**Shelf-towing robot for public stores**

**Who needs it, and why**
- A regional hospital purchasing body. Its porters push wheeled supply shelves by hand, through corridors shared with staff and visitors.
- It wants an autonomous mobile robot that drives under a shelf, couples to it and tows it on the shelf's own casters.
- Bids are compared against written, testable figures. The buyer's own technicians will maintain the fleet.
- Volume: 1,000 a year. Mid-priced: whole-life cost counts as much as purchase cost.

**Fits the existing shelves and docks**
- Shelf underside 390 mm above the floor, 650 mm clear between its casters.
- Two sockets for 30 mm pins, 440 mm apart on the centreline, bearing at 395 mm.
- Charging dock: two sprung strips 50 mm apart, working height 27 mm, 48 V, 35 A.

**Performance**
- Tow 300 kg at 1.2 m/s, or carry 250 kg spread over its top.
- At least 1.7 m/s empty.
- Couple within 5 s.
- With 300 kg in tow, stop within 2 m from 1.2 m/s where floor grip is 0.4.
- Survive a 1,500 N fore-and-aft jolt at each socket.
- Run 13 h on a charge at 120 W average.

**Size and floor**
- At most 900 mm long and 180 kg.
- Turn on the spot, empty, within 1.1 m.
- 20 mm ground clearance. Keep driving with one wheel 10 mm above or below the others.

**Safety and environment**
- People detection all round to ISO 3691-4, performance level d.
- Indoors, 5 to 40 °C, IP21.

**Service**
- One technician changes the battery or reaches the electronics without lifting the robot or removing its top.

# The design

**What the shelf does to the robot**

The shelf stays on its casters, so its weight never reaches me. Its inertia does. Braking 300 kg at 0.6 m/s² pushes 300 × 0.6 = 180 N into the sockets, 395 mm up. That push tips the robot forward and unloads its rear wheels. The 1,500 N jolts are a strength case for the coupling. The 250 kg carried on top is the wheel-load case.

Turning within 1.1 m settles the drive. With a driven axle 100 mm from one end, the far corners would sweep a circle of about 1.5 m. Two independently driven wheels at mid-length, with swivel casters at the corners, let an 800 × 580 mm body turn in 950 mm.

**Keeping the drive wheels on the floor**

Six wheels on a rigid frame would leave the drive wheels hanging over a hollow. Sprung drive wheels would follow it, but the springs would fix their load, which would not grow with the 250 kg on top. I choose an unsprung bogie on each side: one 12 mm steel arm joins a front caster to a drive wheel. The frame rests on the two bogie pivots and two rear casters.

With the casters trailing, the front contact is 260 mm ahead of the drive axle. The pivot sits midway, 130 mm ahead of the axle and 72 mm above the floor, and shares its load equally. Moving it 65 mm back would give the drive wheel three quarters. But the frame, about 116 kg by estimate, has its centre some 150 mm behind the pivots and holds the rear casters down with 116 × 9.81 × 0.15 = 170 N m. The move would cost 74 N m of that, which I need for braking.

I find grip with ballast instead: eight 10 mm steel plates on each arm, about 7 kg a side, centred 117 mm behind the axle. There each newton puts (260 + 117) / 260 = 1.45 N on the drive wheel. I estimate 830 N on the two drive wheels together, to be confirmed on scales. Braking robot and shelf takes 460 × 0.6 = 276 N, a grip of about a third.

The wheels stand outboard of the pivot, so each pivot has a 106 mm boss with two bronze bushes 88 mm apart between centres. A 20 mm shoulder screw runs through the side rail into a socket on the battery tunnel. With it out and the motor unplugged, the whole bogie drops out.

**Drive and battery share the middle**

The battery must last 13 h at 120 W when it has aged to 80 % of its capacity, with a tenth of that left undrained. So it must start with 13 × 120 / (0.8 × 0.9) = 2,170 Wh. I take 130 cells of the 21700 size, 13 in series and 10 abreast, each of 5 Ah and 18 Wh: 50 Ah and 2,340 Wh at a nominal 48 V. Three across, eight high and six deep, they fill about 68 × 180 × 444 mm of a case 545 mm long, and leave 100 mm for plug and protection board. At 70 g each they weigh 9.1 kg of the battery's 14 kg. Stood on edge, the battery is 75 mm wide and 200 mm high, and fits between 27 mm of ground clearance and a deck at 232 mm. It slides out at the rear.

That leaves 109.5 mm between tunnel and bogie arm. Motor, brake and encoder are 155 mm long, so they cannot lie across the robot even before the gearbox is added. A right-angle gearbox lays them along the arm. At 16:1, 3,000 rpm gives 1.96 m/s on 200 mm wheels. The rated 24 N m makes 240 N a wheel, 480 N in all. Pulling away with the shelf at 0.4 m/s² needs 184 N plus about 90 N of rolling resistance at 2 %.

Each drive wheel runs on two 6006 bearings, one on either side of the tyre's middle. An acetal Oldham disc carries torque from the gearbox without putting wheel load on its shaft.

**Two pins in 55 mm of height**

The base ends at 300 mm and the shelf begins at 390. The pin module has 55 mm inside, too little to stand a screw actuator under each pin. One actuator lies flat and turns a rocker shaft whose levers hold both pins down. A spring under each pin lifts it. If a pin misses its socket the spring yields, whereas a rigid drive would jack against the shelf.

Each spring pushes 1.86 N/mm × 65 mm = 121 N with its pin down. The lowered levers slope by 24°, which makes their effective arm 46.5 mm, so two springs need 11.3 N m. The actuator's 800 N at a 27 mm arm gives 22 N m, which leaves room for friction. Its 25 mm stroke at 8 mm/s takes 3.1 s.

The pins are chromed C45 in bronze guides. Raised, each has 26 mm left inside its guide. At the guide's mouth 1,500 N × 25 mm bends a 30 mm pin with a 16 mm bore to about 15 MPa; the socket sets the diameter, not strength. The guide's neck bears in the module's top deck, so the actuator sees none of the towing force.

That deck is 10 mm steel, about 34 kg. Aluminium would be lighter, but the deck's weight lies behind the pivots, and I would lose about 28 N m of rear-caster hold-down.

**Seeing all round**

The robot backs out from under shelves, so front sensing alone is not enough. Two 275° laser scanners hang at diagonal corners and look through an open waist in the covers, from 175 to 216 mm up. Two depth cameras look forward. A safety controller brakes on a watched ramp, then opens two contactors in series and drops the spring brakes.

**Making, wiring and servicing it**

At 1,000 a year, laser-cut and bent S235 suits the chassis: tabs locate the plates for welding, and design changes need no tooling. Pivot holes are finished in line after welding. Round parts are turned. The covers come in pairs, so each mould makes 2,000 a year, enough to pay for moulded PC-ABS with 3 mm walls and draft. The wheel rims are gravity die-cast, with grooves and a knurl to lock the moulded tyre.

The base's main electronics ride on two aluminium trays above the battery. With a side cover off and two screws out, a tray slides out sideways. The power tray unplugs itself, but for its four motor cables; those and the control tray's leads are unplugged by hand. Looms lie in the channels of the cross beams, and motor cables hang in a slack bend to the bogies.

Assembly runs from welded chassis to bogies, battery socket, sensors, battery and top plate. The module is built and cycled on a bench, lowered onto the base's docking socket and held by four bolts from above. Trays and covers come last.

**Check against the brief**

- **Shelf fit:** met. The lowered pins reach 377 mm and the strips on the deck 378 mm, 12 mm under the shelf. Raised, they reach 414 mm and enter by 24 mm. The pins stand 440 mm apart, as the sockets do. Width is 582 mm with the casters swung sideways.
- **Length, turning, mass:** met at about 818 mm over antenna and swung casters, 950 mm, and 160 kg by estimate.
- **Clearance:** met, 27 mm.
- **Uneven floor:** met for the drive wheels; 10 mm tilts a bogie 2.2° of its 4°. The frame has four supports, so on a twisted floor one rear caster can hang free.
- **Dock:** met by the contacts' spacing and height; the charge relay is rated for 40 A. A full battery needs 13 × 4.2 = 54.6 V; whether the 48 V dock charges up to that must be asked of the buyer.
- **Towing and empty speed:** met by calculation, with 480 N against about 90 N of rolling resistance, and 1.96 m/s against 1.7.
- **Carrying 250 kg:** about 630 N on each rear caster, or 1.3 kN on one if the other hangs free, against a rating of 200 kg. The casters are strong enough. The lowered pins stand 7 mm above the deck, so a flat-bottomed load stands on two 8 mm aluminium strips, 300 mm apart, which are screwed to the deck and leave 12 mm under the shelf. They end 250 mm from mid-length: when the robot backs out with a rear caster 10 mm up, the deck rises 10 × 380 / 390 = 10 mm there, but 13 mm at its rear end, where strips would strike the shelf. Tipping with a tall load is to be tested.
- **Stopping:** 1.2² / (2 × 0.6) = 1.2 m, inside a 1.7 m protective field. That leaves 0.5 / 1.2 = 0.4 s for scanner and controller to respond; their times have yet to be added up. To be tested.
- **Jolt:** the pins hold by calculation; the rest of the load path is to be tested. But 170 N m / 0.323 m means that a forward push above about 530 N lifts the rear casters until the deck's strips meet the shelf's underside. Their rear ends, 380 mm behind the pivots, do so after 12 mm, at 1.8° of the bogies' 4°; the shelf's weight then holds the robot down. A steady 1,500 N pushes the shelf up with (1,500 × 0.323 - 170) / 0.38 = 830 N, and could tip the robot under a light one; how light a shelf suffices has to be worked out and tested. With both sockets jolted at once the upward push is (3,000 × 0.323 - 170) / 0.38 = 2,100 N. A backward jolt unloads the bogies instead, and needs its own sum.
- **Power failure:** spring brakes of 2 N m would pull 640 N, and I estimate only 10 N then left on the rear casters with a full shelf. So the brakes have 1 N m and pull 320 N. At rest the rear casters carry 170 / 0.47 = 360 N; half the pull takes half as much from them, and leaves about 185 N. This is an estimate, and is tested first. 320 N still stops robot and shelf in 460 × 1.2² / (2 × 320) = 1.0 m, but parks them on half the slope. That stop needs a grip of 320 / 830 = 0.39, so near the floor's 0.4 that the wheels may slide; it is to be tested on such a floor. With 250 kg on top the brakes need 410 × 1.96² / (2 × 320) = 2.5 m from full speed, the whole protective field, but 0.9 m from 1.2 m/s. With a full shelf in tow they would need 460 × 1.96² / (2 × 320) = 2.8 m from full speed, and the field is 1.7 m. So the safety controller allows more than 1.2 m/s only while both pins are down and the mode key stands at its position for nothing on top. That relies on whoever loads the robot, a risk to be assessed with ISO 3691-4.
- **Coupling time:** met, 3.1 s.
- **Running time:** met by calculation, with 2,340 × 0.8 × 0.9 / 120 = 14.0 h from an aged battery; to be tested. A battery of 34 Ah would last 13.3 h, but only when new and drained completely.
- **Service:** met for the battery, which leaves after the rear cover comes off and one lever is raised, and for both trays. Missed for the pin drive's converter and driver board, which lie under the module's deck. Their screws are out of reach from the side, so each must ride on a plate that is screwed down at a hatch and slides out there with slack in its leads. Each long side of the module needs a hatch, as the rocker shaft lies between them. Where nine leads can keep up to 200 mm of slack, in 55 mm of height and clear of the rocker, has to be worked out.
- **ISO 3691-4, IP21, temperature:** to be tested. Performance level d isn't shown yet: it must be calculated for the whole chain from scanners to brakes.
- **Cost:** not costed.

The module's hatches and sliding plates are not in the model that follows. Its release waits for them, and for the lightest shelf that it may tow to be settled, as a robot that tips under a shelf could hurt people.

design.py (build123d, millimetres) builds the pieces and their assembly, and ends with product, the parts list, where each made piece names the folder of its shop programs. Its other words: bodies: what moves as one, the first standing still; joins: how the copies of a body hold; joints: a tree, each at 0 in the pose drawn; stops: copies that meet at the end of a range; loops: pins that close a linkage; followers: pushed along until they touch; rolls: how it runs on the floor; springs: their two ends; cables: drawn only; order: each copy with the way it comes from, and how far; show: about six seconds of the product at work; along: threaded on before the wire is fixed; bends: pressed aside as the other moves; carries: the load of its use; yearly: how many are made in a year; spec: the ratings, loads, sizes and flows of such a product; drives: what moves each axis; tools: tool points with their payload. Part 1 of 5:

FILE: design.py
"""The front points to -x."""

from functools import cache
from math import acos, asin, atan2, cos, degrees, hypot, pi, radians, sin, tan

from build123d import *


# ---------------------------------------------------------------- overall
LENGTH, WIDTH = 800, 580
CLEARANCE = 27
TOP_Z, TOP_T = 295, 5  # top plate of the base
MODULE_Z = TOP_Z + TOP_T
SIDES = (-1, 1)  # left, right; also front, rear
LEFT, RIGHT, FORE, AFT, UP, DOWN = (0, -1, 0), (0, 1, 0), (-1, 0, 0), (1, 0, 0), (0, 0, 1), (0, 0, -1)
CLEAR_HOLE = {3: 3.4, 4: 4.5, 5: 5.5, 6: 6.6, 8: 9, 10: 11}  # ISO 273, medium
PITCH = {3: 0.5, 4: 0.7, 5: 0.8, 6: 1, 8: 1.25, 10: 1.5, 16: 2}
SINK = 2.24  # head of an ISO 10642 screw over its thread
TAB, TAB_PLAY = 24, 0.2  # tabs that locate plates for welding
EDGE_BREAK = 0.3  # on the cut edges that a hand meets

# ---------------------------------------------------------------- covers: x along, y inward, z as on the robot
WALL, COVER_DRAFT, EDGE_DRAFT = 3, 3, 0.7
INSIDE_R = WALL / 2  # where two walls meet
OUTSIDE_R = INSIDE_R + WALL
RIB_T, ROOT_R = 1.8, WALL / 4  # ribs, and the round at the root of ribs and bosses
SKIRT_Z, WAIST_Z0, WAIST_Z1, BAND_Z, PANEL_Z = 38, 175, 216, 275, 293.5
RELIEF, RELIEF_RUN, RELIEF_BLEND, PANEL_LEAN = 15, 13, 9, 6.5  # the raised middle panel
RECESS_Z, RECESS_DEPTH, RECESS_SLOPE = 252, 12, 30  # finger recess under each bumper
BULGE, BULGE_DEPTH, BULGE_SLOPE, BULGE_R = 108, 47, 33, 6  # the waist stands out over the drive wheel
LAMP_Z, LAMP_W, LAMP_H, LAMP_R = 236, 44, 23, 6
LAMP_SCREW, LAMP_BOARD_Y, LAMP_BOARD, LENS_GAP, LENS_WALL = 28.5, 25, (66, 24), 0.3, 2
LENS_H = LAMP_BOARD_Y - LENS_GAP - RELIEF + 1
COVER_SCREW_Z = 197
COLLAR, COVER_WASHER, COVER_HOLE = (11, 3.8), (17, 1), 13  # each screw is tight on its steel collar, and squeezes a rubber washer by a fifth
PEG_D, PEG_BORE, PEG_L, PEG_PITCH, PEG_SLOT = 8, 4.4, 12, 18, (10.4, 8.4)  # a cover hangs on its two pegs before its screws go in
SIDE_COVER = dict(panel=210, half=339, arch=127, waist=75, blind=1, lamp=261, recess=317, screw=187, light=190, rib=140, bulge=BULGE, apron=0,
                  reliefs=((-236, 29, 208, 232), (-266, 39, 166, 212), (314, 70, 166, 300)))  # reliefs: from x, from y, z, z
END_COVER = dict(panel=100, half=185, arch=145, waist=86, blind=-1, lamp=147, recess=230, screw=106, light=80, rib=55, bulge=0, apron=56,
                 reliefs=((128, 33, 208, 232), (156, 38, 166, 212)))  # outline of the end covers
CHIN = 28  # the end covers stand back below the waist
APRON_Z, APRON_FOOT, APRON_HALF = 116, 48, 78  # the end covers step back between the casters
APRON_RIB_Z = 78
WINDOW_Z, WINDOW = 260, (176, 34)  # cameras at the front, buttons at the rear
SLOT_Y, SLOT_W = 12, 10  # status light slot in the ceiling of the waist
DIFFUSER_W, DIFFUSER_H, DIFFUSER_T, DIFFUSER_LAP = 15, 10, 1.5, 5
BOARD_T = 1.6

# ---------------------------------------------------------------- corner bumper: from the corner inward
BUMPER_Z, BUMPER_ARM, BUMPER_W, BUMPER_R, BUMPER_KNEE, BUMPER_RIM, BUMPER_DRAFT = 276, 179, 36, 48, 92, 3, 2
BUMPER_INSET = 3.8  # the top plate lies inside the bumper's rim
BUMPER_SCREWS = ((155, 18), (18, 155))
WELL_D, WELL_WALL = 13, 2.5  # the wells that take these screws
BUMPER_NOTCH = 118  # cable notch
EYE, EYE_TILT, EYE_D, EYE_SHIFT = (46, 20), 25, 9, 4  # each proximity sensor leans outward, and sees the floor 60 to 170 mm beyond the bumper
EYE_BOARD, EYE_AT, EYE_SCREWS, EYE_BOARD_Z = (50, 16), 7, (8, 26), 10.5
EYE_BOSS, EYE_PILOT, EYE_PILOT_L = (7.6, 5.2), 1.8, 6

# ---------------------------------------------------------------- chassis
SHEET_T, PLATE_T = 3, 4
BEND_R = 3
DECK_Z, DECK_T, DECK_BEND_R = 232, 4, 4
DECK_TOP = DECK_Z + DECK_T
DECK_X, DECK_Y, DECK_NOSE_X, DECK_NOSE_Y = 232, 200, 302, 122
COVER_TAB, COVER_TAB_Z = 50, 184
BATTERY, BATTERY_X, BATTERY_LEAD = (545, 75, 200), -270, 6
TUNNEL_Y, TUNNEL_X0, TUNNEL_X1 = 41.5, -300, 270
TUNNEL_TABS, RAIL_TABS = (-180, -60, 60, 180), (-150, 0, 150)
TUNNEL_WINDOWS, TUNNEL_WINDOW_Z, TUNNEL_WINDOW, WINDOW_R = (-180, -10, 110), 150, (80, 90), 15  # they cool the battery
TUNNEL_HOLES = [(x, 62) for x in (-260, -10, 230)] + [(x, 205) for x in (-260, 200)]  # the wall is screwed down by these while its edges are broken
HORN_X, HORN_Z, HORN_W, HORN_ROOTS = LENGTH / 2 - END_COVER["apron"] - WALL - 1, (50, 72), 26, (54, 40)  # horns of the tunnel walls stand 1 mm behind each end cover's apron
RUNNER_H, RUNNER_TONGUE = 21, 50
RAIL_Y, RAIL_T, RAIL_Z, TOE_X, TOE_L = 174, 6, 168, -268, 12
SKIRT_POST_X, SKIRT_POST_Z, SKIRT_POST_L = 127, 108, 90  # buffers that keep a kicked skirt off the wheel
WEB_X, WEB_Z = 226, 170
BEAM_Y, BEAM_FLANGE, BEAM_WINDOWS, BEAM_WINDOW = 245, 34, (-100, 0, 100), (52, 24)
BEAM_SCREW_X, BEAM_SCREWS, MODULE_BOLT_Y = 212, (-165, -55, 55, 165), 225
NOSE_Z0, NOSE_Z1, NOSE_TONGUE, NOSE_X = 42, 132, 26, -338
LATCH_Y, LATCH_Z, LATCH_W, LATCH_SHOULDER, LATCH_OPEN = 56, 52, 20, 6, 90
LATCH_LUG_T, WAVE_ROOM = 6, 0.75  # each wave washer presses from 0.5 to 0.9
LATCH_STOP = (LATCH_Y + LATCH_W / 2 + 4.25, 76)
CATCH_SHOULDER, DETENT_RISE, DETENT_D, PLUNGER_BALL, PLUNGER_L = 5, 14, 2.5, 3.5, 14  # the lever lifts at about 15 N
BUTTON_HOLE = 22.3  # IEC 60947-5-1
GROMMET_HOLE, GROMMET_BORE = 25, 19
GROMMETS = ((-281, -20), (-281, 20))
GLANDS, GLAND_D = ((20, -70), (44, 70)), 25  # M25 x 1.5, on the cables that move with the bogies
SLACK_Z = 166  # these cables hang this low under their glands, with slack for the bogie's whole drop
INTERFACE, INTERFACE_WINDOW = (120, 0), (60, 34)  # the base's socket stands up through the top plate and the module's floor
TIE_HOLES, TIE_D = (-50, 50, 136), 5  # cable ties on the cross beams

# ---------------------------------------------------------------- running gear
WHEEL_D, WHEEL_W, TRACK, TYRE_T = 200, 38, 403, 8
AXLE_Z, WHEEL_Y = WHEEL_D / 2, (TRACK - WHEEL_W) / 2
CASTER_X, CASTER_Y, CASTER_D, CASTER_W, TRAIL = 300, 188, 125, 32, 40
CASTER_H, CASTER_PLATE, CASTER_HOLES = 146, (80, 100, 4), (60, 80)
PAD_T = 8
# The pivot lies midway between front caster and drive wheel: the drive wheels carry 830 N, at rest and braking, and 170 N m hold the rear casters down
PIVOT_X, PIVOT_Z, PIVOT_PLAY, SWING = -130, 72, 0.04, 4
PIVOT_D, PIVOT_L, PIVOT_THREAD, PIVOT_HEAD, PIVOT_WASHER = 20, 120, (16, 22), (30, 14), 3  # ISO 7379
PIVOT_Y, SOCKET_D, SOCKET_SPIGOT = RAIL_Y + RAIL_T + PIVOT_WASHER - PIVOT_L, 32, 24  # the motor drops past the socket's end
WELDING_HOLES = (18, 12)  # of side rail and pivot socket, for the stepped mandrel that lines them up
BUSH_D, BUSH_L, BUSH_FLANGE, BUSH_LIP, BOSS_D, END_PLAY = 25, 20, 32, 2, 38, 0.5
BOSS_L = RAIL_Y - PIVOT_Y - 2 * (BUSH_LIP + END_PLAY)
BOSS_Y = PIVOT_Y + BUSH_LIP + END_PLAY
ARM_Y, ARM_T, ARM_HUB, ARM_TAIL, ARM_TAIL_Z = 155, 12, 58, 185, (56, 142)
ARM_TAB_X = -233
BALLAST_T, BALLAST_N, BALLAST_BOLTS = 10, 8, ((95, 100), (160, 100))
BUFFER_D, BUFFER_H, BUFFER_X, BUFFER_Y, LUG_T, LUG_W, LUG_TAB = 20, 15, (-248, 165), 159, 8, 28, 16
BUFFER_SWING = (2.8, SWING)  # the front buffer gives 2.7 mm before the side rail's toe stops the bogie, 4 mm under the scanner
SPIGOT_D, FLANGE_D, FLANGE_T, FLANGE_PCD, MOTOR_TILT = 50, 104, 8, 88, 15
BEARING_D, BEARING_OD, BEARING_W, BEARING_Y, BEARING_SPACER = 30, 55, 13, 187, 16  # 6006, one on each side of the tyre's middle
BEARING_STACK = 2 * BEARING_W + BEARING_SPACER
SHAFT_D, SHAFT_PLAY, KEY_W, KEY_L, SHAFT_END = 20, 0.02, 6, 28, 278  # DIN 6885 A; 44 MPa on its flank at rated torque, 110 at peak
BEARING_SEAT = BEARING_OD - 0.025  # N7: the load goes round the outer rings
HUB_D, HUB_L, HUB_LIP, WEB_T, RIM_T, RIM_DRAFT, RING_PCD = 88, 50, 3, 8, 7, 4, 70
TYRE_KEYS, TYRE_KEY, KNURL = (7, 26), (5, 2), 0.3  # grooves and knurl that lock the tyre to the rim
RING_T, RING_BORE, SPINDLE_END = 11, 49, 237.5
# Oldham coupling between gearbox shaft and wheel: it takes 0.5 mm of offset and 0.3 degrees, with 13 MPa on the tenons at peak torque
CROSS_SLOT, TENON_H, TENON_PLAY, DISC_T, DISC_BORE, DISC_GAP = (12, 5), 4.5, 0.06, 4, 24, 0.25
COUPLING_Y = WHEEL_Y + HUB_L + RING_T + DISC_T + 2 * DISC_GAP
COUPLING_L, COUPLING_BOSS, SET_SCREW_Z = SHAFT_END - COUPLING_Y, 38, 20
KEY_Y = COUPLING_Y + COUPLING_L / 2
GEARBOX_L, MOTOR_IN, MOTOR_D, MOTOR_SPAN = 100, 52, 76, (50, 150, 182, 205)

# ---------------------------------------------------------------- sensors and electrics
SCANNER_X, SCANNER_Y, SCANNER_Z, SCANNER_W, SCANNER_H, HOOD_D, HOOD_H = 315, 205, 173, 107, 80, 86, 39
SCANNER_BACK, SCANNER_SCREWS, SCANNER_SCREW_Z, HANGER_Z = 51, (-2, -36), 238, 256
HANGER_Y, HANGER_W, HANGER_PITCH, HANGER_SCREW_Z, EAR_PLAY, EAR_SLOT = 167, 62, 24, 277, 0.3, 3
HANGER_DOWELS, HANGER_DOWEL = 48, (4, 8)
HANGER_SEAT = HANGER_DOWEL[0] - 0.02
CAMERA, CAMERA_X, CAMERA_Y, CAMERA_SCREWS = (90, 25, 25), 393, 46, 45  # face of each camera
CAMERA_PITCH = (13, -7)  # the left one sees 1,800 high at 1,200 ahead, the right one the floor from 250
BRACKET_T, BRACKET_SCREWS = 2, ((252, 56), (290, 56))
PANEL_X, PANEL_PITCH = 396, 29
PANEL_BUTTONS = [(k - 2.5) * PANEL_PITCH for k in range(6)]  # charger, power, stop, resume, brake release, mode
CONTACT_Y, CONTACT_W, CONTACT_T, CONTACT_SCREWS, INSULATOR_T = 25, 24, 5, (-324, -294), 10
SLEEVE_D, SLEEVE_L = 8, INSULATOR_T + 2  # the sleeve stands proud: bar, sleeve and lug are clamped metal on metal
CABLE_LUG_X, CABLE_LUG_H, LUG_SPRING_T, CONTACT_WASHER_T = 10, 14, 1.2, 1.2
INSULATOR_X, INSULATOR, INSULATOR_SCREWS = -311, (50, 76), (-330, -318)
SOCKET_Z, SOCKET_SCREWS, RELAY_Z, RELAY_SCREWS = (60, 120), (22, 72), 108, 37
SOCKET_NOSE, POLE_Y, POLE_D, POLE_L = 12, 11, 8, 20
POWER_BOARD, POWER_SCREWS, STANDOFF_H = (150, 110), (69, 49), 8
POWER_PLUGS = {  # upright sockets on the power board
    "supply": (-24, 47), "router": (24, 47), "safety": (67, 20), "module": (67, -14), "computer": (-67, -8), "speaker": (-67, 14), "battery": (-24, -47), "motors": (24, -47), "relay": (-67, 27),
    "left light": (0, -48), "right light": (0, 48), "front light": (-56, 5), "rear light": (56, 5),
}
CORNER_PLUG, LAMP_PLUG = (47, 36), 9
TERMINAL_Z, LOOM_Z = 264, 287  # heavy cables; signal looms
# The electrics ride on two trays, power on the left and control on the right; with its side cover off and two screws out, each slides out sideways
TRAY_T, TRAY_X, TRAY_Y, TRAY_BEND_R, GLAND_NOTCH = 5, 196, (18, 204), 7, 20
TRAY_EAR_X, TRAY_EAR_W, TRAY_EAR_Z, TRAY_SCREW_Z = 70, 32, 205, 215
KEEPER_X, KEEPER_LAP, KEEPER_H, KEEPER_PLAY = (-60, 180), 8, 14, 0.5
TRAY_TOP, FACE_Y, BOARD_AT = DECK_TOP + TRAY_T, 192, (-49, 127)  # the units' sockets face the covers, with 95 mm for plug and bend
DOCK_X, DOCK_Z, DOCK_NOSE, DOCK_L = -135, 258, (66, 22), 15  # the power tray plugs itself in, and is dead once it is drawn
BUS_Y, POST_Z, LINK_PITCH, LINK_W, LINK_T = -168, 36, 30, 14, 3  # fuses and contactors stand in a row behind the left cover
FUSE_X, FUSE_POSTS, CONTACTOR_POSTS = -174, 24, 32
K1_X = FUSE_X + FUSE_POSTS / 2 + LINK_PITCH + CONTACTOR_POSTS / 2
K2_X = K1_X + CONTACTOR_POSTS + LINK_PITCH
CASES = {
    "Computer": (84, 128, 40), "Router": (90, 60, 32), "Safety controller": (84, 147, 38), "Motor controller": (120, 90, 42), "Converter": (130, 70, 38),
    "Tray plug": (80, 38, 35), "Tray socket": (80, 32, 40), "Interface socket": (56, 30, 76),
}
POWER_UNITS = {  # centres and pitch of the fixing screws
    "Main fuse": ([(FUSE_X, -162)], (0, 62)),
    "Minus bar": ([(-36, -88)], (0, 36)),
    "Contactor": ([(K1_X, BUS_Y), (K2_X, BUS_Y)], (0, 50)),
    "Precharge relay": ([(-138, -112)], (0, 38)),
    "Precharge resistor": ([(-100, -112)], (0, 26)),
    "Motor controller": ([(123, CASES["Motor controller"][1] / 2 - FACE_Y)], (132, 70)),
    "Converter": ([(118, -62)], (142, 0)),
    "Tray plug": ([(DOCK_X, -TRAY_Y[0] - CASES["Tray plug"][1] / 2)], (92, 0)),
}
CONTROL_UNITS = {name: ([(x, FACE_Y - CASES[name][1] / 2)], (pitch, CASES[name][1] + 12)) for name, x, pitch in (("Computer", -151, 56), ("Router", 57, 0), ("Safety controller", 151, 64))}
DECK_UNITS = {"Speaker": ([(-266, 95)], (38, 38)), "Interface socket": ([INTERFACE], (68, 0)), "Tray socket": ([(DOCK_X, 0)], (92, 0))}
UNITS = POWER_UNITS | CONTROL_UNITS | DECK_UNITS
PLUGS = {"Ethernet plug": (11.7, 7, 24), "USB plug": (12, 4.5, 26), "Coaxial plug": (7, 7, 20), "Signal plug": (15, 6, 22), "Power plug": (24, 12, 28)}  # width and height of the nose, length outside the socket
PLUG_DEPTH, PLUG_PLAY, PLUG_LATCH, PLUG_BARB = 10, 0.15, (4, 0.9, 2), (0.6, 2.5)  # latch: width, thickness, height; barb: grip, depth in the socket
PORTS = {  # each socket's plug, the way it faces, its place along that face and its height
    "Computer": {"supply": ("Signal plug", RIGHT, -30, 18), "router": ("Ethernet plug", RIGHT, -9, 18), "left camera": ("USB plug", RIGHT, 11, 18), "right camera": ("USB plug", RIGHT, 30, 18)},
    "Router": {
        **{name: ("Ethernet plug", RIGHT, 18 * k - 35, 16) for k, name in enumerate(("computer", "front scanner", "rear scanner", "safety"))},
        "antenna": ("Coaxial plug", RIGHT, 36, 16), "supply": ("Signal plug", LEFT, -33, 16),
    },
    "Safety controller": {
        **{name: ("Signal plug", RIGHT, 27 * (k % 3 - 1), 12 + 16 * (k // 3)) for k, name in enumerate(("module", "rear scanner", "front scanner", "panel", "power tray"))},
        "router": ("Ethernet plug", RIGHT, 27, 28), "supply": ("Signal plug", FORE, -20, 22),
    },
    "Motor controller": {
        "right encoder": ("Signal plug", LEFT, -45, 22), "right motor": ("Power plug", LEFT, -17, 22), "left encoder": ("Signal plug", LEFT, 14, 22), "left motor": ("Power plug", LEFT, 43, 22),
        "feed": ("Power plug", FORE, -17, 25), "stop": ("Signal plug", FORE, 10, 25), "logic": ("Signal plug", FORE, 33, 25),
    },
}
INTERFACE_Z, PLUG_H, PLUG_NOSE, PLUG_L, PLUG_LEAD, PLUG_SCREWS = DECK_TOP + CASES["Interface socket"][2], 16, (34, 20), 12, 2.5, 82
LOOM_PLUG, LOOM_TAB = (40, 14, 12), 13
SIDE_PLUG_Y, END_PLUG, BUMPER_PLUG_Y = 190, (-284, -95), 205  # the side covers' and the bumpers' lie on the cross beams, the end covers' on the deck

# ---------------------------------------------------------------- pin module
MODULE_L, MODULE_W, MODULE_R, MODULE_H, LID_T = 778, 560, 42, 60, 10
SKIN_T, FLOOR_T, SKIN_LEG = 2, 5, 60
FLOOR_Z, LID_Z = MODULE_Z + FLOOR_T, MODULE_Z + MODULE_H
POST_D, POST_SPIGOT = 20, 14
POSTS = [(x, y) for x in (-345, 345) for y in (-235, 235)]
PIN_X, PIN_D, PIN_TIP_Z, PIN_CONE, PIN_POINT, STROKE = 220, 30, 377, 12, 10, 37
PIN_PLAY, PIN_BORE, PIN_DEPTH, DOWEL_D, DOWEL_L, DOWEL_Z = 0.06, 16, 59, 6, 28, 5
PIN_REST = 2  # the levers hold the pins this far off the floor; set on the bench by the rod eye, 0.85 mm a half turn
PIN_FOOT_D, PIN_FOOT_H, PIN_RELIEF, STOP_BREAK = 34, 10, (2, 0.25), 0.2  # the collar that ends the pin's rise
SHELF_Z = 395
DOWEL_SEAT, SEAL_T, SEAL_ROOM = DOWEL_D - 0.02, 3, 2  # the foam is squeezed by a third
GUIDE_D, GUIDE_NECK, NECK_PLAY, GUIDE_PCD, GUIDE_SLOT = 54, 44, 0.3, 44, 6.4
WIPER, WIPER_GROOVE, WIPER_Z = (29.5, 2), (33.4, 2.7), 55.5
SENSOR_GAP, SENSOR_NUT, SENSOR_PLATE_X, SENSOR_TAB_Y = 0.8, 4, 266.5, -18
SPRING_D, SPRING_WIRE, SPRING_COILS, SPRING_FREE = 15, 1.8, 25, 126  # shot-peened; 121 N and 830 MPa with the pin down, 52 N and 360 MPa with it up
MANDREL_D, MANDREL_H = 11, 56
ROCKER_Y, ROCKER_Z, ROCKER_AF, JOURNAL_D, JOURNAL_L, ROCKER_X = 43, 320, 17, 12, 16, 262
LEVER_T, LEVER_HUB, LEVER_L, LEVER_EDGE, LEVER_X, CRANK_L, CRANK_LEAN = 4, 14, 55, 13, 29, 31, 36
BLOCK, BLOCK_SCREWS = (15, 56, 30), 38
ACTUATOR_X, ACTUATOR_L, ACTUATOR_STROKE, ACTUATOR_Z, EYE_W, CLEVIS_D, FORK_GAP = -110, 150, 25, 325, 12, 6, 12.6
DRIVER_AT, DRIVER_BOARD, DRIVER_SCREWS = (0, -90), (96, 56), (43, 23)
DRIVER_PLUGS = {"base": (24, 12), "actuator": (-26, 12), "safety": (42, -3), "sensors": [(x, -20) for x in (-21, -7, 7, 21)]}
PIN_CONVERTER, PIN_CONVERTER_SCREWS = (-20, 150), 72
FLOOR_WINDOWS = (((-250, -145), (220, 110)), ((-250, 145), (220, 110)), ((-330, 0), (60, 120)))  # ahead of the bogies' pivots, where weight would lift the rear casters
LIFTING_HOLES = [(0, s * 200) for s in SIDES]  # for two M8 eye bolts
DECK_STRIP, DECK_STRIP_Y, DECK_STRIP_SCREWS = (500, 30, 8), 150, (-230, 0, 230)  # a flat load stands on two strips, 1 mm above the lowered pins; longer ones would strike the shelf when a caster is 10 mm up
DECK_STRIP_TOP = LID_Z + LID_T + DECK_STRIP[2]
STOP_Y, STOP_Z, STOP_D, STOP_X, STOP_PLATE_X = -60, 333, 40, 401, 370
ANTENNA_Y, ANTENNA_Z, ANTENNA_X, ANTENNA_TOP, SMA_D = -150, 315, 407, 365, 6.35
SMA_HOLE, SMA_FLAT, SMA_WASHER, SMA_NUT, SMA_PLUG = 6.5, 2.8, 0.6, 1.8, (3.5, 13)  # 1/4-36 UNS in a D hole

# ---------------------------------------------------------------- sizes that follow
PIN_Z = FLOOR_Z + PIN_REST
DOWEL_X = PIN_BORE / 2 + 0.5
# Two sensors face the end of each pin's outer dowel: one is on only with the pin down, the other only in the last 2 mm of its rise
SENSOR_X, SENSOR_Z = PIN_X + DOWEL_X + DOWEL_L + SENSOR_GAP, [PIN_REST + DOWEL_Z + lift + 1 for lift in (0, STROKE)]
DOWEL_DROP = PIN_Z + DOWEL_Z - ROCKER_Z
LEVER_DOWN = degrees(atan2(DOWEL_DROP, ROCKER_Y) - asin((LEVER_EDGE - DOWEL_D / 2) / hypot(DOWEL_DROP, ROCKER_Y)))
CRANK_Y, CRANK_Z = ROCKER_Y - CRANK_L * sin(radians(CRANK_LEAN)), ROCKER_Z + CRANK_L * cos(radians(CRANK_LEAN))
ACTUATOR_Y = CRANK_Y - (ACTUATOR_L**2 - (CRANK_Z - ACTUATOR_Z) ** 2) ** 0.5
EYE_SPAN = hypot(ROCKER_Y - ACTUATOR_Y, ROCKER_Z - ACTUATOR_Z)
CRANK_ANGLES = [degrees(acos((EYE_SPAN**2 + CRANK_L**2 - (ACTUATOR_L + out) ** 2) / (2 * EYE_SPAN * CRANK_L))) for out in (0, ACTUATOR_STROKE)]
LEVER_SWING = CRANK_ANGLES[1] - CRANK_ANGLES[0]
PAD_TOP = CASTER_H + PAD_T
ON_BED = (Align.CENTER, Align.CENTER, Align.MIN)
FROM_TOP = (Align.CENTER, Align.CENTER, Align.MAX)


def swung_z(x, top, swing=SWING):
    """Height at x of a level face of the bogie when it has swung up."""
    return PIVOT_Z + (top - PIVOT_Z) / cos(radians(swing)) + abs(x - PIVOT_X) * tan(radians(swing))


LUG_Z = [swung_z(x + e * BUFFER_D / 2, top, swing) + BUFFER_H for e, x, top, swing in zip(SIDES, BUFFER_X, (PAD_TOP, ARM_TAIL_Z[1]), BUFFER_SWING)]


# ================================================================ sketches that several pieces use
def outline(points, radius=0, plane=Plane.XY):
    """A polygon with rounded corners; a third number is that corner's own radius."""
    with BuildSketch() as shape:
        Polygon(*[p[:2] for p in points], align=None)
        for p in points:
            if r := p[2] if len(p) > 2 else radius:
                fillet(shape.vertices().sort_by_distance((*p[:2], 0))[0], r)
    face = shape.face()
    return plane * (face if face.normal_at().Z > 0 else -face)


def both_ways(half):
    """The points of an outline from its half at +x."""
    return [*half, *[(-p[0], *p[1:]) for p in reversed(half)]]


def corners(x, y):
    return sorted({(i * x, j * y) for i in SIDES for j in SIDES})


def tab(x, z, height, width=TAB):
    """Four corners of a tab on a top edge that runs toward -x."""
    return [(x + width / 2, z, 0), (x + width / 2, z + height, 0), (x - width / 2, z + height, 0), (x - width / 2, z, 0)]


def flange(at, out, t, radius, leg, angle=90):
    """Section of a bend and its leg, from the point at on the edge of a sheet; a negative angle folds down."""
    a, up = radians(abs(angle)), angle > 0

    def point(r, turn, run=0):
        y = t + radius - r * cos(turn) + run * sin(turn)
        return r * sin(turn) + run * cos(turn), y if up else t - y

    with BuildSketch(Plane((*at, 0), x_dir=(*out, 0), z_dir=(out[1], -out[0], 0))) as section:
        with BuildLine():
            for r in (radius, radius + t):
                ThreePointArc(point(r, 0), point(r, a / 2), point(r, a))
            Polyline(point(radius, a), point(radius, a, leg), point(radius + t, a, leg), point(radius + t, a))
            Line(point(radius, 0), point(radius + t, 0))
        make_face()
    return section.sketch


def turned(points):
    """Half section (radius, z) of a round piece."""
    return outline(points, plane=Plane.XZ)


def facing(at, way, along=None):
    """The place whose z points that way."""
    return Location(Plane(at, x_dir=along, z_dir=way))


# ================================================================ covers
def at_depth(y):
    """The plane of a cover at depth y; it faces outward."""
    return Plane.XZ.offset(-y)


def panel_edge(cover, z):
    """Where the raised panel's flank meets the cover's ends at that height."""
    return cover["panel"] + RELIEF_RUN - (PANEL_Z - z) * tan(radians(PANEL_LEAN))


def creases(form, hollow):
    """The sharp inside corners of a cover's form, or its sharp outside edges, but for those of the block that it is cut from."""
    box, beside, found = form.bounding_box(), {}, []
    for face in form.faces():
        for edge in face.edges():
            beside.setdefault(edge, []).append(face)
    for edge, faces in beside.items():
        at = edge.position_at(0.5)
        one, other = faces[0].normal_at(at), faces[-1].normal_at(at)
        within = min(at.X - box.min.X, box.max.X - at.X, box.max.Y - at.Y, at.Z - box.min.Z, box.max.Z - at.Z) > 0.1
        if within and one.get_angle(other) > 20 and form.is_inside(at + (one - other) * 0.1) == hollow:
            found.append(edge)
    return found


def finger_recess(cover, s, wall):
    """The room of the recess at that end of a cover; its inner side leans with the raised panel."""
    slope = radians(RECESS_SLOPE)
    grow, low, high = wall * tan(pi / 4 - slope / 2) + tan(slope), RECESS_Z, PANEL_Z + 60
    inner, outer = lambda z: panel_edge(cover, z) + 8 - grow, cover["recess"] + grow
    mouth = [(s * x, z) for x, z in ((inner(low), low - grow), (outer, low - grow), (outer, high), (inner(high), high))]
    with BuildPart() as room:
        extrude(outline(mouth, plane=at_depth(RELIEF + wall - 1)), -RECESS_DEPTH - 1, taper=RECESS_SLOPE)
        fillet([e for e in room.edges() if e.center().Y > RELIEF + wall and e.center().Z < high - RECESS_DEPTH], INSIDE_R + wall)
    return room.part


def cover_form(cover, wall=0):
    """All that lies behind the outer face of a cover, or behind its inner face with wall; the rounds of the two faces keep the wall even."""
    span, back, high, draft = cover["half"] + 60, cover["waist"] + 40, PANEL_Z + 40, tan(radians(COVER_DRAFT))
    flank, blind = degrees(atan2(RELIEF_RUN, RELIEF)), cover["blind"]
    shift = lambda slope: wall * (1 / cos(radians(slope)) - tan(radians(slope)))
    recesses = [finger_recess(cover, s, wall) for s in SIDES]
    with BuildPart() as form:
        extrude(outline(both_ways([(span, 0), (span, high)]), plane=at_depth(RELIEF + wall)), RELIEF + wall - back)
        # raised middle panel
        edge = [(panel_edge(cover, z) - shift(flank), z) for z in (-40, high + 40)]
        extrude(outline(both_ways(edge), plane=at_depth(RELIEF + wall)), RELIEF, taper=flank)
        extrude(outline(both_ways([(span, 0), (span, high)])[::-1], plane=at_depth(-5)), -back - 5, mode=Mode.INTERSECT)
        fillet(creases(form.part, hollow=False), RELIEF_BLEND - wall)
        fillet(creases(form.part, hollow=True), RELIEF_BLEND + wall)
        # the waist, through which the scanners look
        deep = cover["waist"] + wall
        with BuildPart(mode=Mode.SUBTRACT):
            low, top = WAIST_Z0 - wall, WAIST_Z1 + wall
            extrude(outline([(-5, low - 5 * draft), (deep, low + deep * draft), (deep, top - deep * draft), (-5, top + 5 * draft)], plane=Plane.YZ), span + 5, both=True)
            if cover["bulge"]:
                nose, run = cover["bulge"] - shift(BULGE_SLOPE), (cover["waist"] - BULGE_DEPTH) * tan(radians(BULGE_SLOPE))
                plan = [(nose, BULGE_DEPTH + wall, BULGE_R - wall), (nose + run, deep, BULGE_R + wall), (span + 10, deep), (span + 10, back)]
                extrude(outline(both_ways(plan), plane=Plane.XY.offset(low - 10)), 70, mode=Mode.SUBTRACT)
        if cover["apron"]:
            step, under, chin = cover["apron"] + wall, APRON_Z + wall, CHIN + wall
            steps = [(-5, -5), (step, -5), (step, under - step * draft), (chin, under - chin * draft), (chin, COVER_SCREW_Z), (-5, COVER_SCREW_Z)]
            extrude(outline(steps, plane=Plane.YZ), span + 5, both=True, mode=Mode.SUBTRACT)
        end = cover["half"] - wall - (RELIEF + 5) * draft
        plan = [(blind * end, -5), (blind * (end + (deep + 5) * draft), deep), (blind * (span + 5), deep), (blind * (span + 5), -5)]
        extrude(outline(plan, plane=Plane.XY.offset(COVER_SCREW_Z)), high, mode=Mode.SUBTRACT)
        add(recesses, mode=Mode.SUBTRACT)
        fillet(creases(form.part, hollow=False), OUTSIDE_R - wall)
        fillet(creases(form.part, hollow=True), INSIDE_R + wall)
    return form.part


def cover_outline(cover):
    """The edge of a cover, seen from outside."""
    half, shoulder, foot = cover["half"], cover["panel"] + 10, panel_edge(cover, SKIRT_Z) - 3
    skirt = [(APRON_HALF - 6, APRON_FOOT), (APRON_HALF, APRON_Z + 5)] if cover["apron"] else [(85, SKIRT_Z - 5), (100, SKIRT_Z), (foot, SKIRT_Z), (foot + 3, 84)]
    lower = [*skirt, (shoulder - 2, cover["arch"]), (half, cover["arch"])]
    upper = [(shoulder, BAND_Z), (shoulder, PANEL_Z)]
    past = half + (8 if cover["bulge"] else 26)
    closed = [*lower, (half, WAIST_Z0 + 5), (past, WAIST_Z0 + 5), (past, BAND_Z), *upper]
    opened = [*lower, (half, BAND_Z), *upper]
    return [(cover["blind"] * x, z) for x, z in closed] + [(-cover["blind"] * x, z) for x, z in reversed(opened)]


def light_slot(cover):
    """Plan of the status light's slot."""
    with BuildSketch(Plane.XY.offset(WAIST_Z1 - 8)) as slot:
        with Locations((0, SLOT_Y)):
            RectangleRounded(2 * cover["light"], SLOT_W, 2)
    return slot.sketch


def cover_shell(cover, window=None):
    """A moulded cover with its waist, lamp windows, bosses and ribs."""
    deep = cover["waist"] + WALL
    lamps = [(s * cover["lamp"], LAMP_Z) for s in SIDES]
    bosses = [(x + s * LAMP_SCREW, z) for x, z in lamps for s in SIDES]
    outer, inner = cover_form(cover), cover_form(cover, WALL)
    with BuildPart() as shell:
        add(outer)
        add(inner, mode=Mode.SUBTRACT)
        extrude(outline(cover_outline(cover), plane=at_depth(-1)), -deep - 3, taper=EDGE_DRAFT, mode=Mode.INTERSECT)
        # room for the scanner and for the next cover
        for x, y, z0, z1 in cover["reliefs"]:
            far = x * 2
            extrude(outline([(x, z0), (far, z0), (far, z1), (x, z1)], plane=at_depth(deep + 2)), deep + 2 - y, taper=1, mode=Mode.SUBTRACT)
        # ribs behind the skirt
        low, top = (APRON_FOOT + 4, APRON_Z - OUTSIDE_R - 2) if cover["apron"] else (SKIRT_Z + 8, WAIST_Z0 - 2)
        with BuildSketch(at_depth(cover["apron"] + WALL / 2)):
            with Locations(*[(s * cover["rib"], (low + top) / 2) for s in SIDES]):
                Rectangle(RIB_T, top - low)
            with Locations((0, APRON_RIB_Z if cover["apron"] else low)):
                Rectangle(2 * cover["rib"] + RIB_T, RIB_T)
        extrude(amount=-9, taper=1)
        fillet(shell.edges(Select.NEW), ROOT_R)
        # lamp windows, and bosses for their boards
        with BuildSketch(at_depth(RELIEF + WALL + 1)):
            with Locations(*lamps):
                RectangleRounded(LAMP_W + 0.6, LAMP_H + 0.6, LAMP_R + 0.3)
        extrude(amount=WALL + 2, taper=1, mode=Mode.SUBTRACT)
        chamfer(shell.edges(Select.NEW).group_by(Axis.Y)[-1], 0.3)  # leads the lens in, and clears the round under its shoulder
        with BuildSketch(at_depth(RELIEF + WALL / 2)):
            with Locations(*bosses):
                Circle(3.3)
        extrude(amount=RELIEF + WALL / 2 - LAMP_BOARD_Y, taper=1)
        fillet(shell.edges(Select.NEW), ROOT_R)
        with BuildSketch(at_depth(LAMP_BOARD_Y)):
            with Locations(*bosses):
                Circle(2.3 / 2)
        extrude(amount=LAMP_BOARD_Y - RELIEF - 1.5, mode=Mode.SUBTRACT)
        # hollow pegs behind the waist
        with BuildSketch(at_depth(deep)):
            with Locations(*[(s * (cover["screw"] - PEG_PITCH), COVER_SCREW_Z) for s in SIDES]):
                Circle(PEG_D / 2)
                Circle(PEG_BORE / 2, mode=Mode.SUBTRACT)
        extrude(amount=-PEG_L, taper=1)
        # screw holes in the waist, and the window
        with BuildSketch(at_depth(deep + 0.5)):
            with Locations(*[(s * cover["screw"], COVER_SCREW_Z) for s in SIDES]):
                Circle(COVER_HOLE / 2)
        extrude(amount=WALL + 1, taper=1, mode=Mode.SUBTRACT)
        if window:
            with BuildSketch(at_depth(WALL + 0.5)):
                with Locations((0, WINDOW_Z)):
                    RectangleRounded(*window, 8)
            extrude(amount=WALL + 1, taper=1, mode=Mode.SUBTRACT)
        extrude(light_slot(cover), 14, taper=-1, mode=Mode.SUBTRACT)
    return shell.part


@cache
def make_side_cover():
    return cover_shell(SIDE_COVER)


@cache
def make_end_cover():
    return cover_shell(END_COVER, WINDOW)


def lens_form():
    """Outside of a lamp lens; its shoulder is glued behind the cover's window."""
    rim = LAMP_BOARD_Y - LENS_GAP - RELIEF - WALL
    with BuildPart() as form:
        with BuildSketch():
            RectangleRounded(LAMP_W + 3.4, LAMP_H + 3.4, LAMP_R + 1.7)
        extrude(amount=rim, taper=1.5)
        with BuildSketch(Plane.XY.offset(rim)):
            RectangleRounded(LAMP_W, LAMP_H, LAMP_R)
        extrude(amount=LENS_H - rim, taper=2)
        fillet(form.edges(Select.LAST).group_by(Axis.Z)[0], LENS_WALL / 4)
        fillet(form.edges().group_by(Axis.Z)[-1], 1)
    return form.part


def make_lamp_lens():
    form = lens_form()
    with BuildPart() as lens:
        add(form)
        with BuildSketch():
            RectangleRounded(LAMP_W - 1.4, LAMP_H - 1.4, LAMP_R - 0.7)
        extrude(amount=LENS_H - LENS_WALL, taper=7, mode=Mode.SUBTRACT)
        fillet(lens.edges(Select.LAST).group_by(Axis.Z)[-1], LENS_WALL / 2)
    return lens.part


def diffuser(cover):
    """Extruded opal tube that holds a status light strip."""
    with BuildPart() as tube:
        with BuildSketch(Plane.YZ):
            RectangleRounded(DIFFUSER_W, DIFFUSER_H, 1)
            Rectangle(DIFFUSER_W - 2 * DIFFUSER_T, DIFFUSER_H - 2 * DIFFUSER_T, mode=Mode.SUBTRACT)
        extrude(amount=cover["light"] + DIFFUSER_LAP, both=True)
    return tube.part


def make_side_diffuser():
    return diffuser(SIDE_COVER)


def make_end_diffuser():
    return diffuser(END_COVER)


def bumper_plan(inset=0):
    arm, far, knee = BUMPER_ARM - inset, BUMPER_W - inset, BUMPER_KNEE - inset * tan(radians(22.5))
    return [(inset, inset, BUMPER_R - inset), (arm, inset, 6 - inset), (arm, far, 6 - inset), (knee, far, 8), (far, knee, 8), (far, arm, 6 - inset), (inset, arm, 6 - inset)]


def eye_points(along, outward=0):
    """Points at that distance from each proximity sensor, along the bumper's two arms."""
    return [(EYE[0] + along, EYE[1] - outward), (EYE[1] - outward, EYE[0] + along)]


def eye_planes(along):
    """The faces of the two proximity boards at those points: x along the arm, z the way they look."""
    out, down = -sin(radians(EYE_TILT)), -cos(radians(EYE_TILT))
    return [Plane((*p, EYE_BOARD_Z), x_dir=arm, z_dir=way) for p, arm, way in zip(eye_points(along), ((1, 0, 0), (0, 1, 0)), ((0, out, down), (out, 0, down)))]


def bumper_form():
    """Outside of a bumper below its parting line, with the screw wells."""
    parting, seat = MODULE_Z - BUMPER_Z - BUMPER_RIM, TOP_Z - BUMPER_Z
    with BuildPart() as form:
        extrude(outline(bumper_plan(), plane=Plane.XY.offset(parting)), -parting, taper=BUMPER_DRAFT)
        with BuildSketch():
            with Locations(*BUMPER_SCREWS):
                Circle(WELL_D / 2)
        extrude(amount=seat - WALL, taper=BUMPER_DRAFT, mode=Mode.SUBTRACT)
        fillet(form.edges(Select.LAST).group_by(Axis.Z)[-1], WELL_WALL / 2)
        fillet(form.edges().group_by(Axis.Z)[0], OUTSIDE_R)
    return form.part


def bumper_rabbet():
    """Room for the top plate."""
    edge, far, top = BUMPER_INSET - 0.7, BUMPER_ARM + 40, MODULE_Z - BUMPER_Z + 1
    with BuildPart() as room:
        extrude(outline([(edge, edge, BUMPER_R - edge), (far, edge), (far, far), (edge, far)], plane=Plane.XY.offset(top)), -TOP_T - 1, taper=3)
    return room.part


def eye_bosses(k):
    """The two posts under the k-th proximity board, with their slanted tops."""
    with BuildPart() as bosses:
        with BuildSketch(Plane.XY.offset(WALL - 0.5)):
            with Locations(*[eye_points(along, (EYE_BOSS[0] - EYE_BOSS[1]) / 2)[k] for along in EYE_SCREWS]):
                SlotOverall(*EYE_BOSS, rotation=90 * (1 - k))
        extrude(amount=EYE_BOARD_Z + 2, taper=1)
        split(bisect_by=eye_planes(0)[k], keep=Keep.TOP)
    return bosses.part


@cache
def bumper_moulding():
    parting, seat, form, rabbet = MODULE_Z - BUMPER_Z - BUMPER_RIM, TOP_Z - BUMPER_Z, bumper_form(), bumper_rabbet()
    bosses = [eye_bosses(k) for k in (0, 1)]
    with BuildPart() as bumper:
        add(form)
        extrude(outline(bumper_plan(), plane=Plane.XY.offset(parting)), BUMPER_RIM, taper=30)
        with BuildPart(mode=Mode.SUBTRACT) as hollow:
            extrude(outline(bumper_plan(WALL - 0.1), plane=Plane.XY.offset(parting + BUMPER_RIM)), WALL - parting - BUMPER_RIM, taper=BUMPER_DRAFT)
            with BuildSketch():
                with Locations(*BUMPER_SCREWS):
                    Circle(WELL_D / 2 + WELL_WALL)
            extrude(amount=seat, taper=BUMPER_DRAFT, mode=Mode.SUBTRACT)
            fillet(hollow.edges(Select.LAST).group_by(Axis.Z)[-1], WELL_WALL)
            fillet(hollow.edges().group_by(Axis.Z)[0], INSIDE_R)
            # the top plate lies on the inner walls and the wells
            add(rabbet)
        add(bosses)
        fillet(bumper.edges(Select.NEW), ROOT_R)
        with BuildSketch(Plane.XY.offset(seat)):
            with Locations(*BUMPER_SCREWS):
                Circle(CLEAR_HOLE[4] / 2)
        extrude(amount=-WALL, mode=Mode.SUBTRACT)
        with BuildSketch(Plane.XY.offset(WALL + 0.5)):
            with Locations(*eye_points(0, EYE_SHIFT)):
                Circle(EYE_D / 2)
        extrude(amount=-WALL - 1, taper=1, mode=Mode.SUBTRACT)
        # cable notches in the inner walls
        with BuildSketch(Plane.XY.offset(seat + 1)):
            with Locations((BUMPER_NOTCH, BUMPER_W), (BUMPER_W, BUMPER_NOTCH)):
                Rectangle(16, 16)
        extrude(amount=WALL + 1 - seat, taper=3, mode=Mode.SUBTRACT)
    return bumper.part


def make_corner_bumper():
    moulding = bumper_moulding()
    with BuildPart() as bumper:
        add(moulding)
        with Locations(*[face for along in EYE_SCREWS for face in eye_planes(along)]):
            Cylinder(EYE_PILOT / 2, EYE_PILOT_L, align=ON_BED, mode=Mode.SUBTRACT)  # drilled
    return bumper.part


def from_corner(points):
    """Points given from a corner inward, at all four corners."""
    return [p for a, b in points for p in corners(LENGTH / 2 - a, WIDTH / 2 - b)]


def make_top_plate():
    x, y, arm, inset = LENGTH / 2, WIDTH / 2, BUMPER_ARM + 0.5, BUMPER_INSET
    quarter = [(x, y - arm - 6), (x - inset, y - arm), (x - inset, y - inset, BUMPER_R - inset), (x - arm, y - inset), (x - arm - 6, y)]
    with BuildPart() as plate:
        extrude(outline(both_ways([*[(p[0], -p[1], *p[2:]) for p in reversed(quarter)], *quarter])), TOP_T)
        with Locations(Plane.XY.offset(TOP_T)):
            with Locations(*[(s * BEAM_SCREW_X, y) for s in SIDES for y in BEAM_SCREWS]):
                CounterSinkHole(CLEAR_HOLE[5] / 2, SINK * 5 / 2, counter_sink_angle=90)
            with Locations(*corners(BEAM_SCREW_X, MODULE_BOLT_Y)):
                Hole(CLEAR_HOLE[8] / 2)
            with Locations(*from_corner(BUMPER_SCREWS)):
                Hole(4 / 2)  # M4
        with BuildSketch():
            with Locations(INTERFACE):
                RectangleRounded(*INTERFACE_WINDOW, 4)
        extrude(amount=TOP_T, mode=Mode.SUBTRACT)
    return plate.part


# ================================================================ chassis weldment
def unit_screws(units):
    return [(x + u, y + v) for centres, (dx, dy) in units.values() for x, y in centres for u, v in corners(dx / 2, dy / 2)]


def on_board(u, v):
    """Where a point of the power board lies; the board is turned a quarter."""
    return BOARD_AT[0] - v, BOARD_AT[1] + u


def bracket_screws(end):
    return [(end * x, s * y) for x, y in BRACKET_SCREWS for s in SIDES]


WEB_Y = (TUNNEL_Y + PLATE_T + RAIL_Y) / 2
LOOM_SCREWS = [(s * END_PLUG[0], s * (END_PLUG[1] - LOOM_TAB)) for s in SIDES]
BOARD_POINTS = [on_board(*p) for p in corners(*POWER_SCREWS)]
SIDE_TAB_Y, END_TAB_X = WIDTH / 2 - SIDE_COVER["waist"] - WALL, LENGTH / 2 - END_COVER["waist"] - WALL


def make_deck():
    """Carries the two trays above the battery; eight tabs take the covers' pegs and screws, and four the trays' screws."""
    reach = DECK_BEND_R + DECK_T
    side_x, end_y = SIDE_COVER["screw"] - PEG_PITCH / 2, END_COVER["screw"] - PEG_PITCH / 2
    on_sides = lambda x, z: [Plane((u, v, z - DECK_Z), x_dir=AFT, z_dir=(0, v, 0)) for u, v in corners(x, SIDE_TAB_Y)]
    on_ends = lambda y, z: [Plane((u, v, z - DECK_Z), x_dir=RIGHT, z_dir=(u, 0, 0)) for u, v in corners(END_TAB_X, y)]
    on_tabs = lambda inward: on_sides(SIDE_COVER["screw"] - inward, COVER_SCREW_Z) + on_ends(END_COVER["screw"] - inward, COVER_SCREW_Z)
    side_tabs = ((side_x, COVER_TAB, COVER_TAB_Z), (TRAY_EAR_X, TRAY_EAR_W, TRAY_EAR_Z))
    tabs = [((x, y), (0, y / abs(y)), wide, low) for at, wide, low in side_tabs for x, y in corners(at, SIDE_TAB_Y - reach)]
    tabs += [((x, y), (x / abs(x), 0), COVER_TAB, COVER_TAB_Z) for x, y in corners(END_TAB_X - reach, end_y)]
    with BuildPart() as deck:
        with BuildSketch():
            RectangleRounded(2 * DECK_X, 2 * DECK_Y, 6)
            Rectangle(2 * DECK_NOSE_X, 2 * DECK_NOSE_Y)
            for at, wide, _ in side_tabs:
                with GridLocations(2 * at, 1, 2, 1):
                    Rectangle(wide, 2 * (SIDE_TAB_Y - reach))
            with GridLocations(1, 2 * end_y, 1, 2):
                Rectangle(2 * (END_TAB_X - reach), COVER_TAB)
            # slots for the tabs of the tunnel walls, side rails, webs and tray keepers
            with Locations(*[(x, s * (TUNNEL_Y + PLATE_T / 2)) for x in TUNNEL_TABS for s in SIDES]):
                Rectangle(TAB + 2 * TAB_PLAY, PLATE_T + 2 * TAB_PLAY, mode=Mode.SUBTRACT)
            with Locations(*[(x, s * (RAIL_Y + RAIL_T / 2)) for x in RAIL_TABS for s in SIDES]):
                Rectangle(TAB + 2 * TAB_PLAY, RAIL_T + 2 * TAB_PLAY, mode=Mode.SUBTRACT)
            with Locations(*corners(WEB_X + PLATE_T / 2, WEB_Y - 20), *[(x, 0) for x in KEEPER_X]):
                Rectangle(PLATE_T + 2 * TAB_PLAY, TAB + 2 * TAB_PLAY, mode=Mode.SUBTRACT)
        extrude(amount=DECK_T)
        for at, out, wide, low in tabs:
            extrude(flange(at, out, DECK_T, DECK_BEND_R, DECK_Z - DECK_BEND_R - low, -90), wide / 2, both=True)
        with Locations(*on_tabs(0)):
            Hole(8.7 / 2, DECK_T)  # M6 clinch nuts
        with BuildSketch(*on_tabs(PEG_PITCH)):
            SlotOverall(*PEG_SLOT)
        extrude(amount=-DECK_T, mode=Mode.SUBTRACT)
        with Locations(*on_sides(TRAY_EAR_X, TRAY_SCREW_Z)):
            Hole(5 / 2, DECK_T)  # M5
        with Locations(Plane.XY.offset(DECK_T)):
            with Locations(*GROMMETS):
                Hole(GROMMET_HOLE / 2)
            with Locations(*GLANDS):
                Hole(GLAND_D / 2 + TAB_PLAY)
            with Locations(*UNITS["Speaker"][0]):
                Hole(17)
            with Locations(*unit_screws(DECK_UNITS), *bracket_screws(-1), *bracket_screws(1), *LOOM_SCREWS):
                Hole(4 / 2)  # M4
    return deck.part

def tray(s, units, spacers=()):
    """Slides on the deck between the cross beams, in the robot's x and y; its two ears are its stops and its grips."""
    (inner, outer), (gland_x, gland_y), root = TRAY_Y, GLANDS[s > 0], SIDE_TAB_Y - TRAY_BEND_R
    notch = [(gland_x + e * GLAND_NOTCH, y, r) for e in SIDES for y, r in ((inner, 4), (abs(gland_y) + GLAND_NOTCH, 12))[::-e]]
    plan = [(-TRAY_X, inner, 10), *notch, (TRAY_X, inner, 10), (TRAY_X, outer, 4), (-TRAY_X, outer, 4)]
    with BuildPart() as plate:
        with BuildSketch():
            add(outline([(x, s * y, r) for x, y, r in plan]))
            with Locations(*[(e * TRAY_EAR_X, s * (root - 5)) for e in SIDES]):
                Rectangle(TRAY_EAR_W, 10)
            with Locations(*unit_screws(units)):
                Circle(4 / 2, mode=Mode.SUBTRACT)  # M4
            if spacers:
                with Locations(*spacers):
                    Circle(3 / 2, mode=Mode.SUBTRACT)  # M3
        extrude(amount=TRAY_T)
        for e in SIDES:
            extrude(flange((e * TRAY_EAR_X, s * root), (0, s), TRAY_T, TRAY_BEND_R, DECK_TOP - TRAY_BEND_R - TRAY_EAR_Z, -90), TRAY_EAR_W / 2, both=True)
        with Locations(*[Plane((e * TRAY_EAR_X, s * (SIDE_TAB_Y + TRAY_T), TRAY_SCREW_Z - DECK_TOP), z_dir=(0, s, 0)) for e in SIDES]):
            Hole(CLEAR_HOLE[6] / 2, TRAY_T)  # M5, with play for the bends
    return plate.part


def make_power_tray():
    return tray(-1, POWER_UNITS)


def make_control_tray():
    return tray(1, CONTROL_UNITS, BOARD_POINTS)


def make_tray_keeper():
    """Stands between the trays, and its two arms hold their inner edges down: x across the robot, y up from the deck."""
    stem, arm, under = TRAY_Y[0] - 2, TRAY_Y[0] + KEEPER_LAP, TRAY_T + KEEPER_PLAY
    with BuildPart() as keeper:
        extrude(outline(both_ways([(TAB / 2, 1 - DECK_T), (TAB / 2, 0), (stem, 0), (stem, under), (arm - 4, under), (arm, under + 2), (arm, KEEPER_H, 3)])), PLATE_T / 2, both=True)
    return keeper.part


def make_tunnel_wall():
    """A horn at each end passes under the nose plate or the battery lever, and backs the end cover's apron."""
    tabs = [p for x in reversed(TUNNEL_TABS) for p in tab(x, DECK_Z, DECK_T)]
    (low, top), heel = HORN_Z, HORN_X - HORN_W
    horn = lambda e, root: [(e * heel, CLEARANCE, 10), (e * HORN_X, low, 4), (e * HORN_X, top, 3), (e * (heel + 4), top, 3), (e * (heel - 4), root, 4)]
    front, rear = (horn(e, root) for e, root in zip(SIDES, HORN_ROOTS))
    with BuildPart() as wall:
        with BuildSketch():
            add(outline([(TUNNEL_X0, HORN_ROOTS[0]), *reversed(front), *rear, (TUNNEL_X1, HORN_ROOTS[1]), (TUNNEL_X1, DECK_Z), *tabs, (TUNNEL_X0, DECK_Z)]))
            with Locations(*[(x, TUNNEL_WINDOW_Z) for x in TUNNEL_WINDOWS]):
                RectangleRounded(*TUNNEL_WINDOW, WINDOW_R, mode=Mode.SUBTRACT)
            with Locations(*TUNNEL_HOLES):
                Circle(CLEAR_HOLE[5] / 2, mode=Mode.SUBTRACT)
            with Locations((PIVOT_X, PIVOT_Z)):
                Circle(SOCKET_SPIGOT / 2 + TAB_PLAY, mode=Mode.SUBTRACT)
        extrude(amount=PLATE_T)
    return wall.part


SOCKET_L = PIVOT_Y - TUNNEL_Y - PLATE_T


def make_pivot_socket():
    """Welded to a tunnel wall; the pivot pin is screwed into it, and ties the side rail to the tunnel."""
    r, spigot, bore = SOCKET_D / 2, SOCKET_SPIGOT / 2, PIVOT_THREAD[0] / 2
    with BuildPart() as socket:
        revolve(turned([(bore, 1 - PLATE_T), (spigot - 0.5, 1 - PLATE_T), (spigot, 1.5 - PLATE_T), (spigot, 0), (r, 0), (r, SOCKET_L - 0.5), (r - 0.5, SOCKET_L), (bore, SOCKET_L)]), Axis.Z)  # M16
    return socket.part


def make_battery_rail():
    """The channel in which the battery slides; it closes the tunnel below, and the battery's nose is set down on its tongue."""
    half, length = TUNNEL_Y - BEND_R - SHEET_T, TUNNEL_X1 - BATTERY_X
    tongue = [(length / 2, half - SHEET_T), (length / 2 + RUNNER_TONGUE, half - 2 * SHEET_T, 8)]
    with BuildPart() as rail:
        Box(length, 2 * half, SHEET_T, align=ON_BED)
        extrude(outline([*[(p[0], -p[1], *p[2:]) for p in tongue], *reversed(tongue)]), SHEET_T)
        for s in SIDES:
            extrude(flange((0, s * half), (0, s), SHEET_T, BEND_R, RUNNER_H - BEND_R - SHEET_T), length / 2, both=True)
    return rail.part


def make_side_rail():
    """Beam just inboard of the drive wheel, with a toe that stops the bogie, the hanger of its pivot, a leg for the rear skirt post and a foot on the rear caster pad."""
    front, rear = -WEB_X - PLATE_T, WEB_X + PLATE_T
    tabs = [p for x in reversed(RAIL_TABS) for p in tab(x, DECK_Z, DECK_T)]
    toe_z = swung_z(TOE_X + TOE_L, PAD_TOP)
    toe = [(front, DECK_Z - 28, 6), (TOE_X, RAIL_Z + 22, 6), (TOE_X, swung_z(TOE_X, PAD_TOP)), (TOE_X + TOE_L, toe_z)]
    hanger = [(PIVOT_X - 60, toe_z, 8), (PIVOT_X - 28, PIVOT_Z - 28, 20), (PIVOT_X + 28, PIVOT_Z - 28, 20), (PIVOT_X + 56, RAIL_Z, 10)]
    leg = [(SKIRT_POST_X - 22, RAIL_Z, 10), (SKIRT_POST_X - 11, SKIRT_POST_Z - 12, 8), (SKIRT_POST_X + 11, SKIRT_POST_Z - 12, 8), (SKIRT_POST_X + 22, RAIL_Z, 6)]
    foot = [(rear - 20, RAIL_Z, 6), (rear - 4, PAD_TOP), (CASTER_X + 35, PAD_TOP), (CASTER_X + 35, PAD_TOP + 12, 4), (rear + 40, PAD_TOP + 16, 10), (rear + 2, DECK_Z - 24, 10), (rear + 2, DECK_Z)]
    with BuildPart() as rail:
        with BuildSketch():
            add(outline([(front, DECK_Z), *toe, *hanger, *leg, *foot, *tabs]))
            with Locations(*[(e * SKIRT_POST_X, SKIRT_POST_Z) for e in SIDES]):
                Circle(6 / 2, mode=Mode.SUBTRACT)  # M6
            with Locations(*[(x, z + LUG_T / 2) for x, z in zip(BUFFER_X, LUG_Z)]):
                Rectangle(LUG_TAB + 2 * TAB_PLAY, LUG_T + 2 * TAB_PLAY, mode=Mode.SUBTRACT)
            with Locations((PIVOT_X, PIVOT_Z)):
                Circle(PIVOT_D / 2, mode=Mode.SUBTRACT)
        extrude(amount=RAIL_T)
    return rail.part


def make_web():
    """Ties a side rail to the tunnel."""
    half = WEB_Y - TUNNEL_Y - PLATE_T
    with BuildPart() as web:
        extrude(outline([(-half, WEB_Z), (half, WEB_Z), (half, DECK_Z), *tab(-20, DECK_Z, DECK_T), (-half, DECK_Z)]), PLATE_T)
    return web.part


def make_cross_beam():
    """Channel between deck and top plate: x across the robot, y up from its middle, z inward."""
    high, reach = TOP_Z - DECK_TOP, BEND_R + SHEET_T
    middle, inward = DECK_TOP + high / 2, DECK_X - BEAM_SCREW_X
    with BuildPart() as beam:
        with BuildSketch():
            Rectangle(2 * BEAM_Y, high - 2 * reach)
            with Locations(*[(y, 0) for y in BEAM_WINDOWS]):
                SlotOverall(*BEAM_WINDOW, mode=Mode.SUBTRACT)
            with Locations(*[(-HANGER_Y + s * HANGER_PITCH / 2, HANGER_SCREW_Z - middle) for s in SIDES]):
                Circle(6.4 / 2, mode=Mode.SUBTRACT)  # M5 clinch nuts
            with Locations(*[(-HANGER_Y + s * HANGER_DOWELS / 2, HANGER_SCREW_Z - middle) for s in SIDES]):
                Circle(HANGER_SEAT / 2, mode=Mode.SUBTRACT)  # reamed for a press fit
            with Locations(*[(y, -LOOM_TAB) for y in (-BUMPER_PLUG_Y, SIDE_PLUG_Y, BUMPER_PLUG_Y)]):
                Circle(4 / 2, mode=Mode.SUBTRACT)  # M4
            with Locations(*[(y, 0) for y in TIE_HOLES]), GridLocations(1, 2 * TIE_D, 1, 2):
                Circle(TIE_D / 2, mode=Mode.SUBTRACT)
        extrude(amount=SHEET_T)
        for s in SIDES:
            extrude(flange((0, s * (high / 2 - reach)), (0, s), SHEET_T, BEND_R, BEAM_FLANGE - reach), BEAM_Y, both=True)
        with Locations(*[Plane((y, high / 2, inward), z_dir=(0, 1, 0)) for y in BEAM_SCREWS]):
            Hole(6.4 / 2, SHEET_T)  # M5 clinch nuts
        with Locations(*[Plane((s * MODULE_BOLT_Y, high / 2, inward), z_dir=(0, 1, 0)) for s in SIDES]):
            Hole(10.5 / 2, SHEET_T)  # M8 weld nuts
    return beam.part


def caster_pad(points, slots=()):
    with BuildPart() as pad:
        with BuildSketch():
            add(outline(points))
            with GridLocations(*CASTER_HOLES, 2, 2):
                Circle(8 / 2, mode=Mode.SUBTRACT)  # M8
            if slots:
                with Locations(*slots):
                    Rectangle(TAB + 2 * TAB_PLAY, ARM_T + 2 * TAB_PLAY, mode=Mode.SUBTRACT)
        extrude(amount=PAD_T / 2, both=True)
    return pad.part


def make_rear_caster_pad():
    """About the swivel axis: x rearward, y outward."""
    wall, web, x, y = TUNNEL_Y + PLATE_T - CASTER_Y, WEB_X - CASTER_X - 6, CASTER_PLATE[0] / 2 + 3, CASTER_PLATE[1] / 2 + 3
    return caster_pad([(web, wall), (TUNNEL_X1 - CASTER_X - 2, wall), (TUNNEL_X1 - CASTER_X - 2, wall + 40, 6), (x, -y - 6, 10), (x, y, 10), (-x, y, 10), (web, 8, 10)])
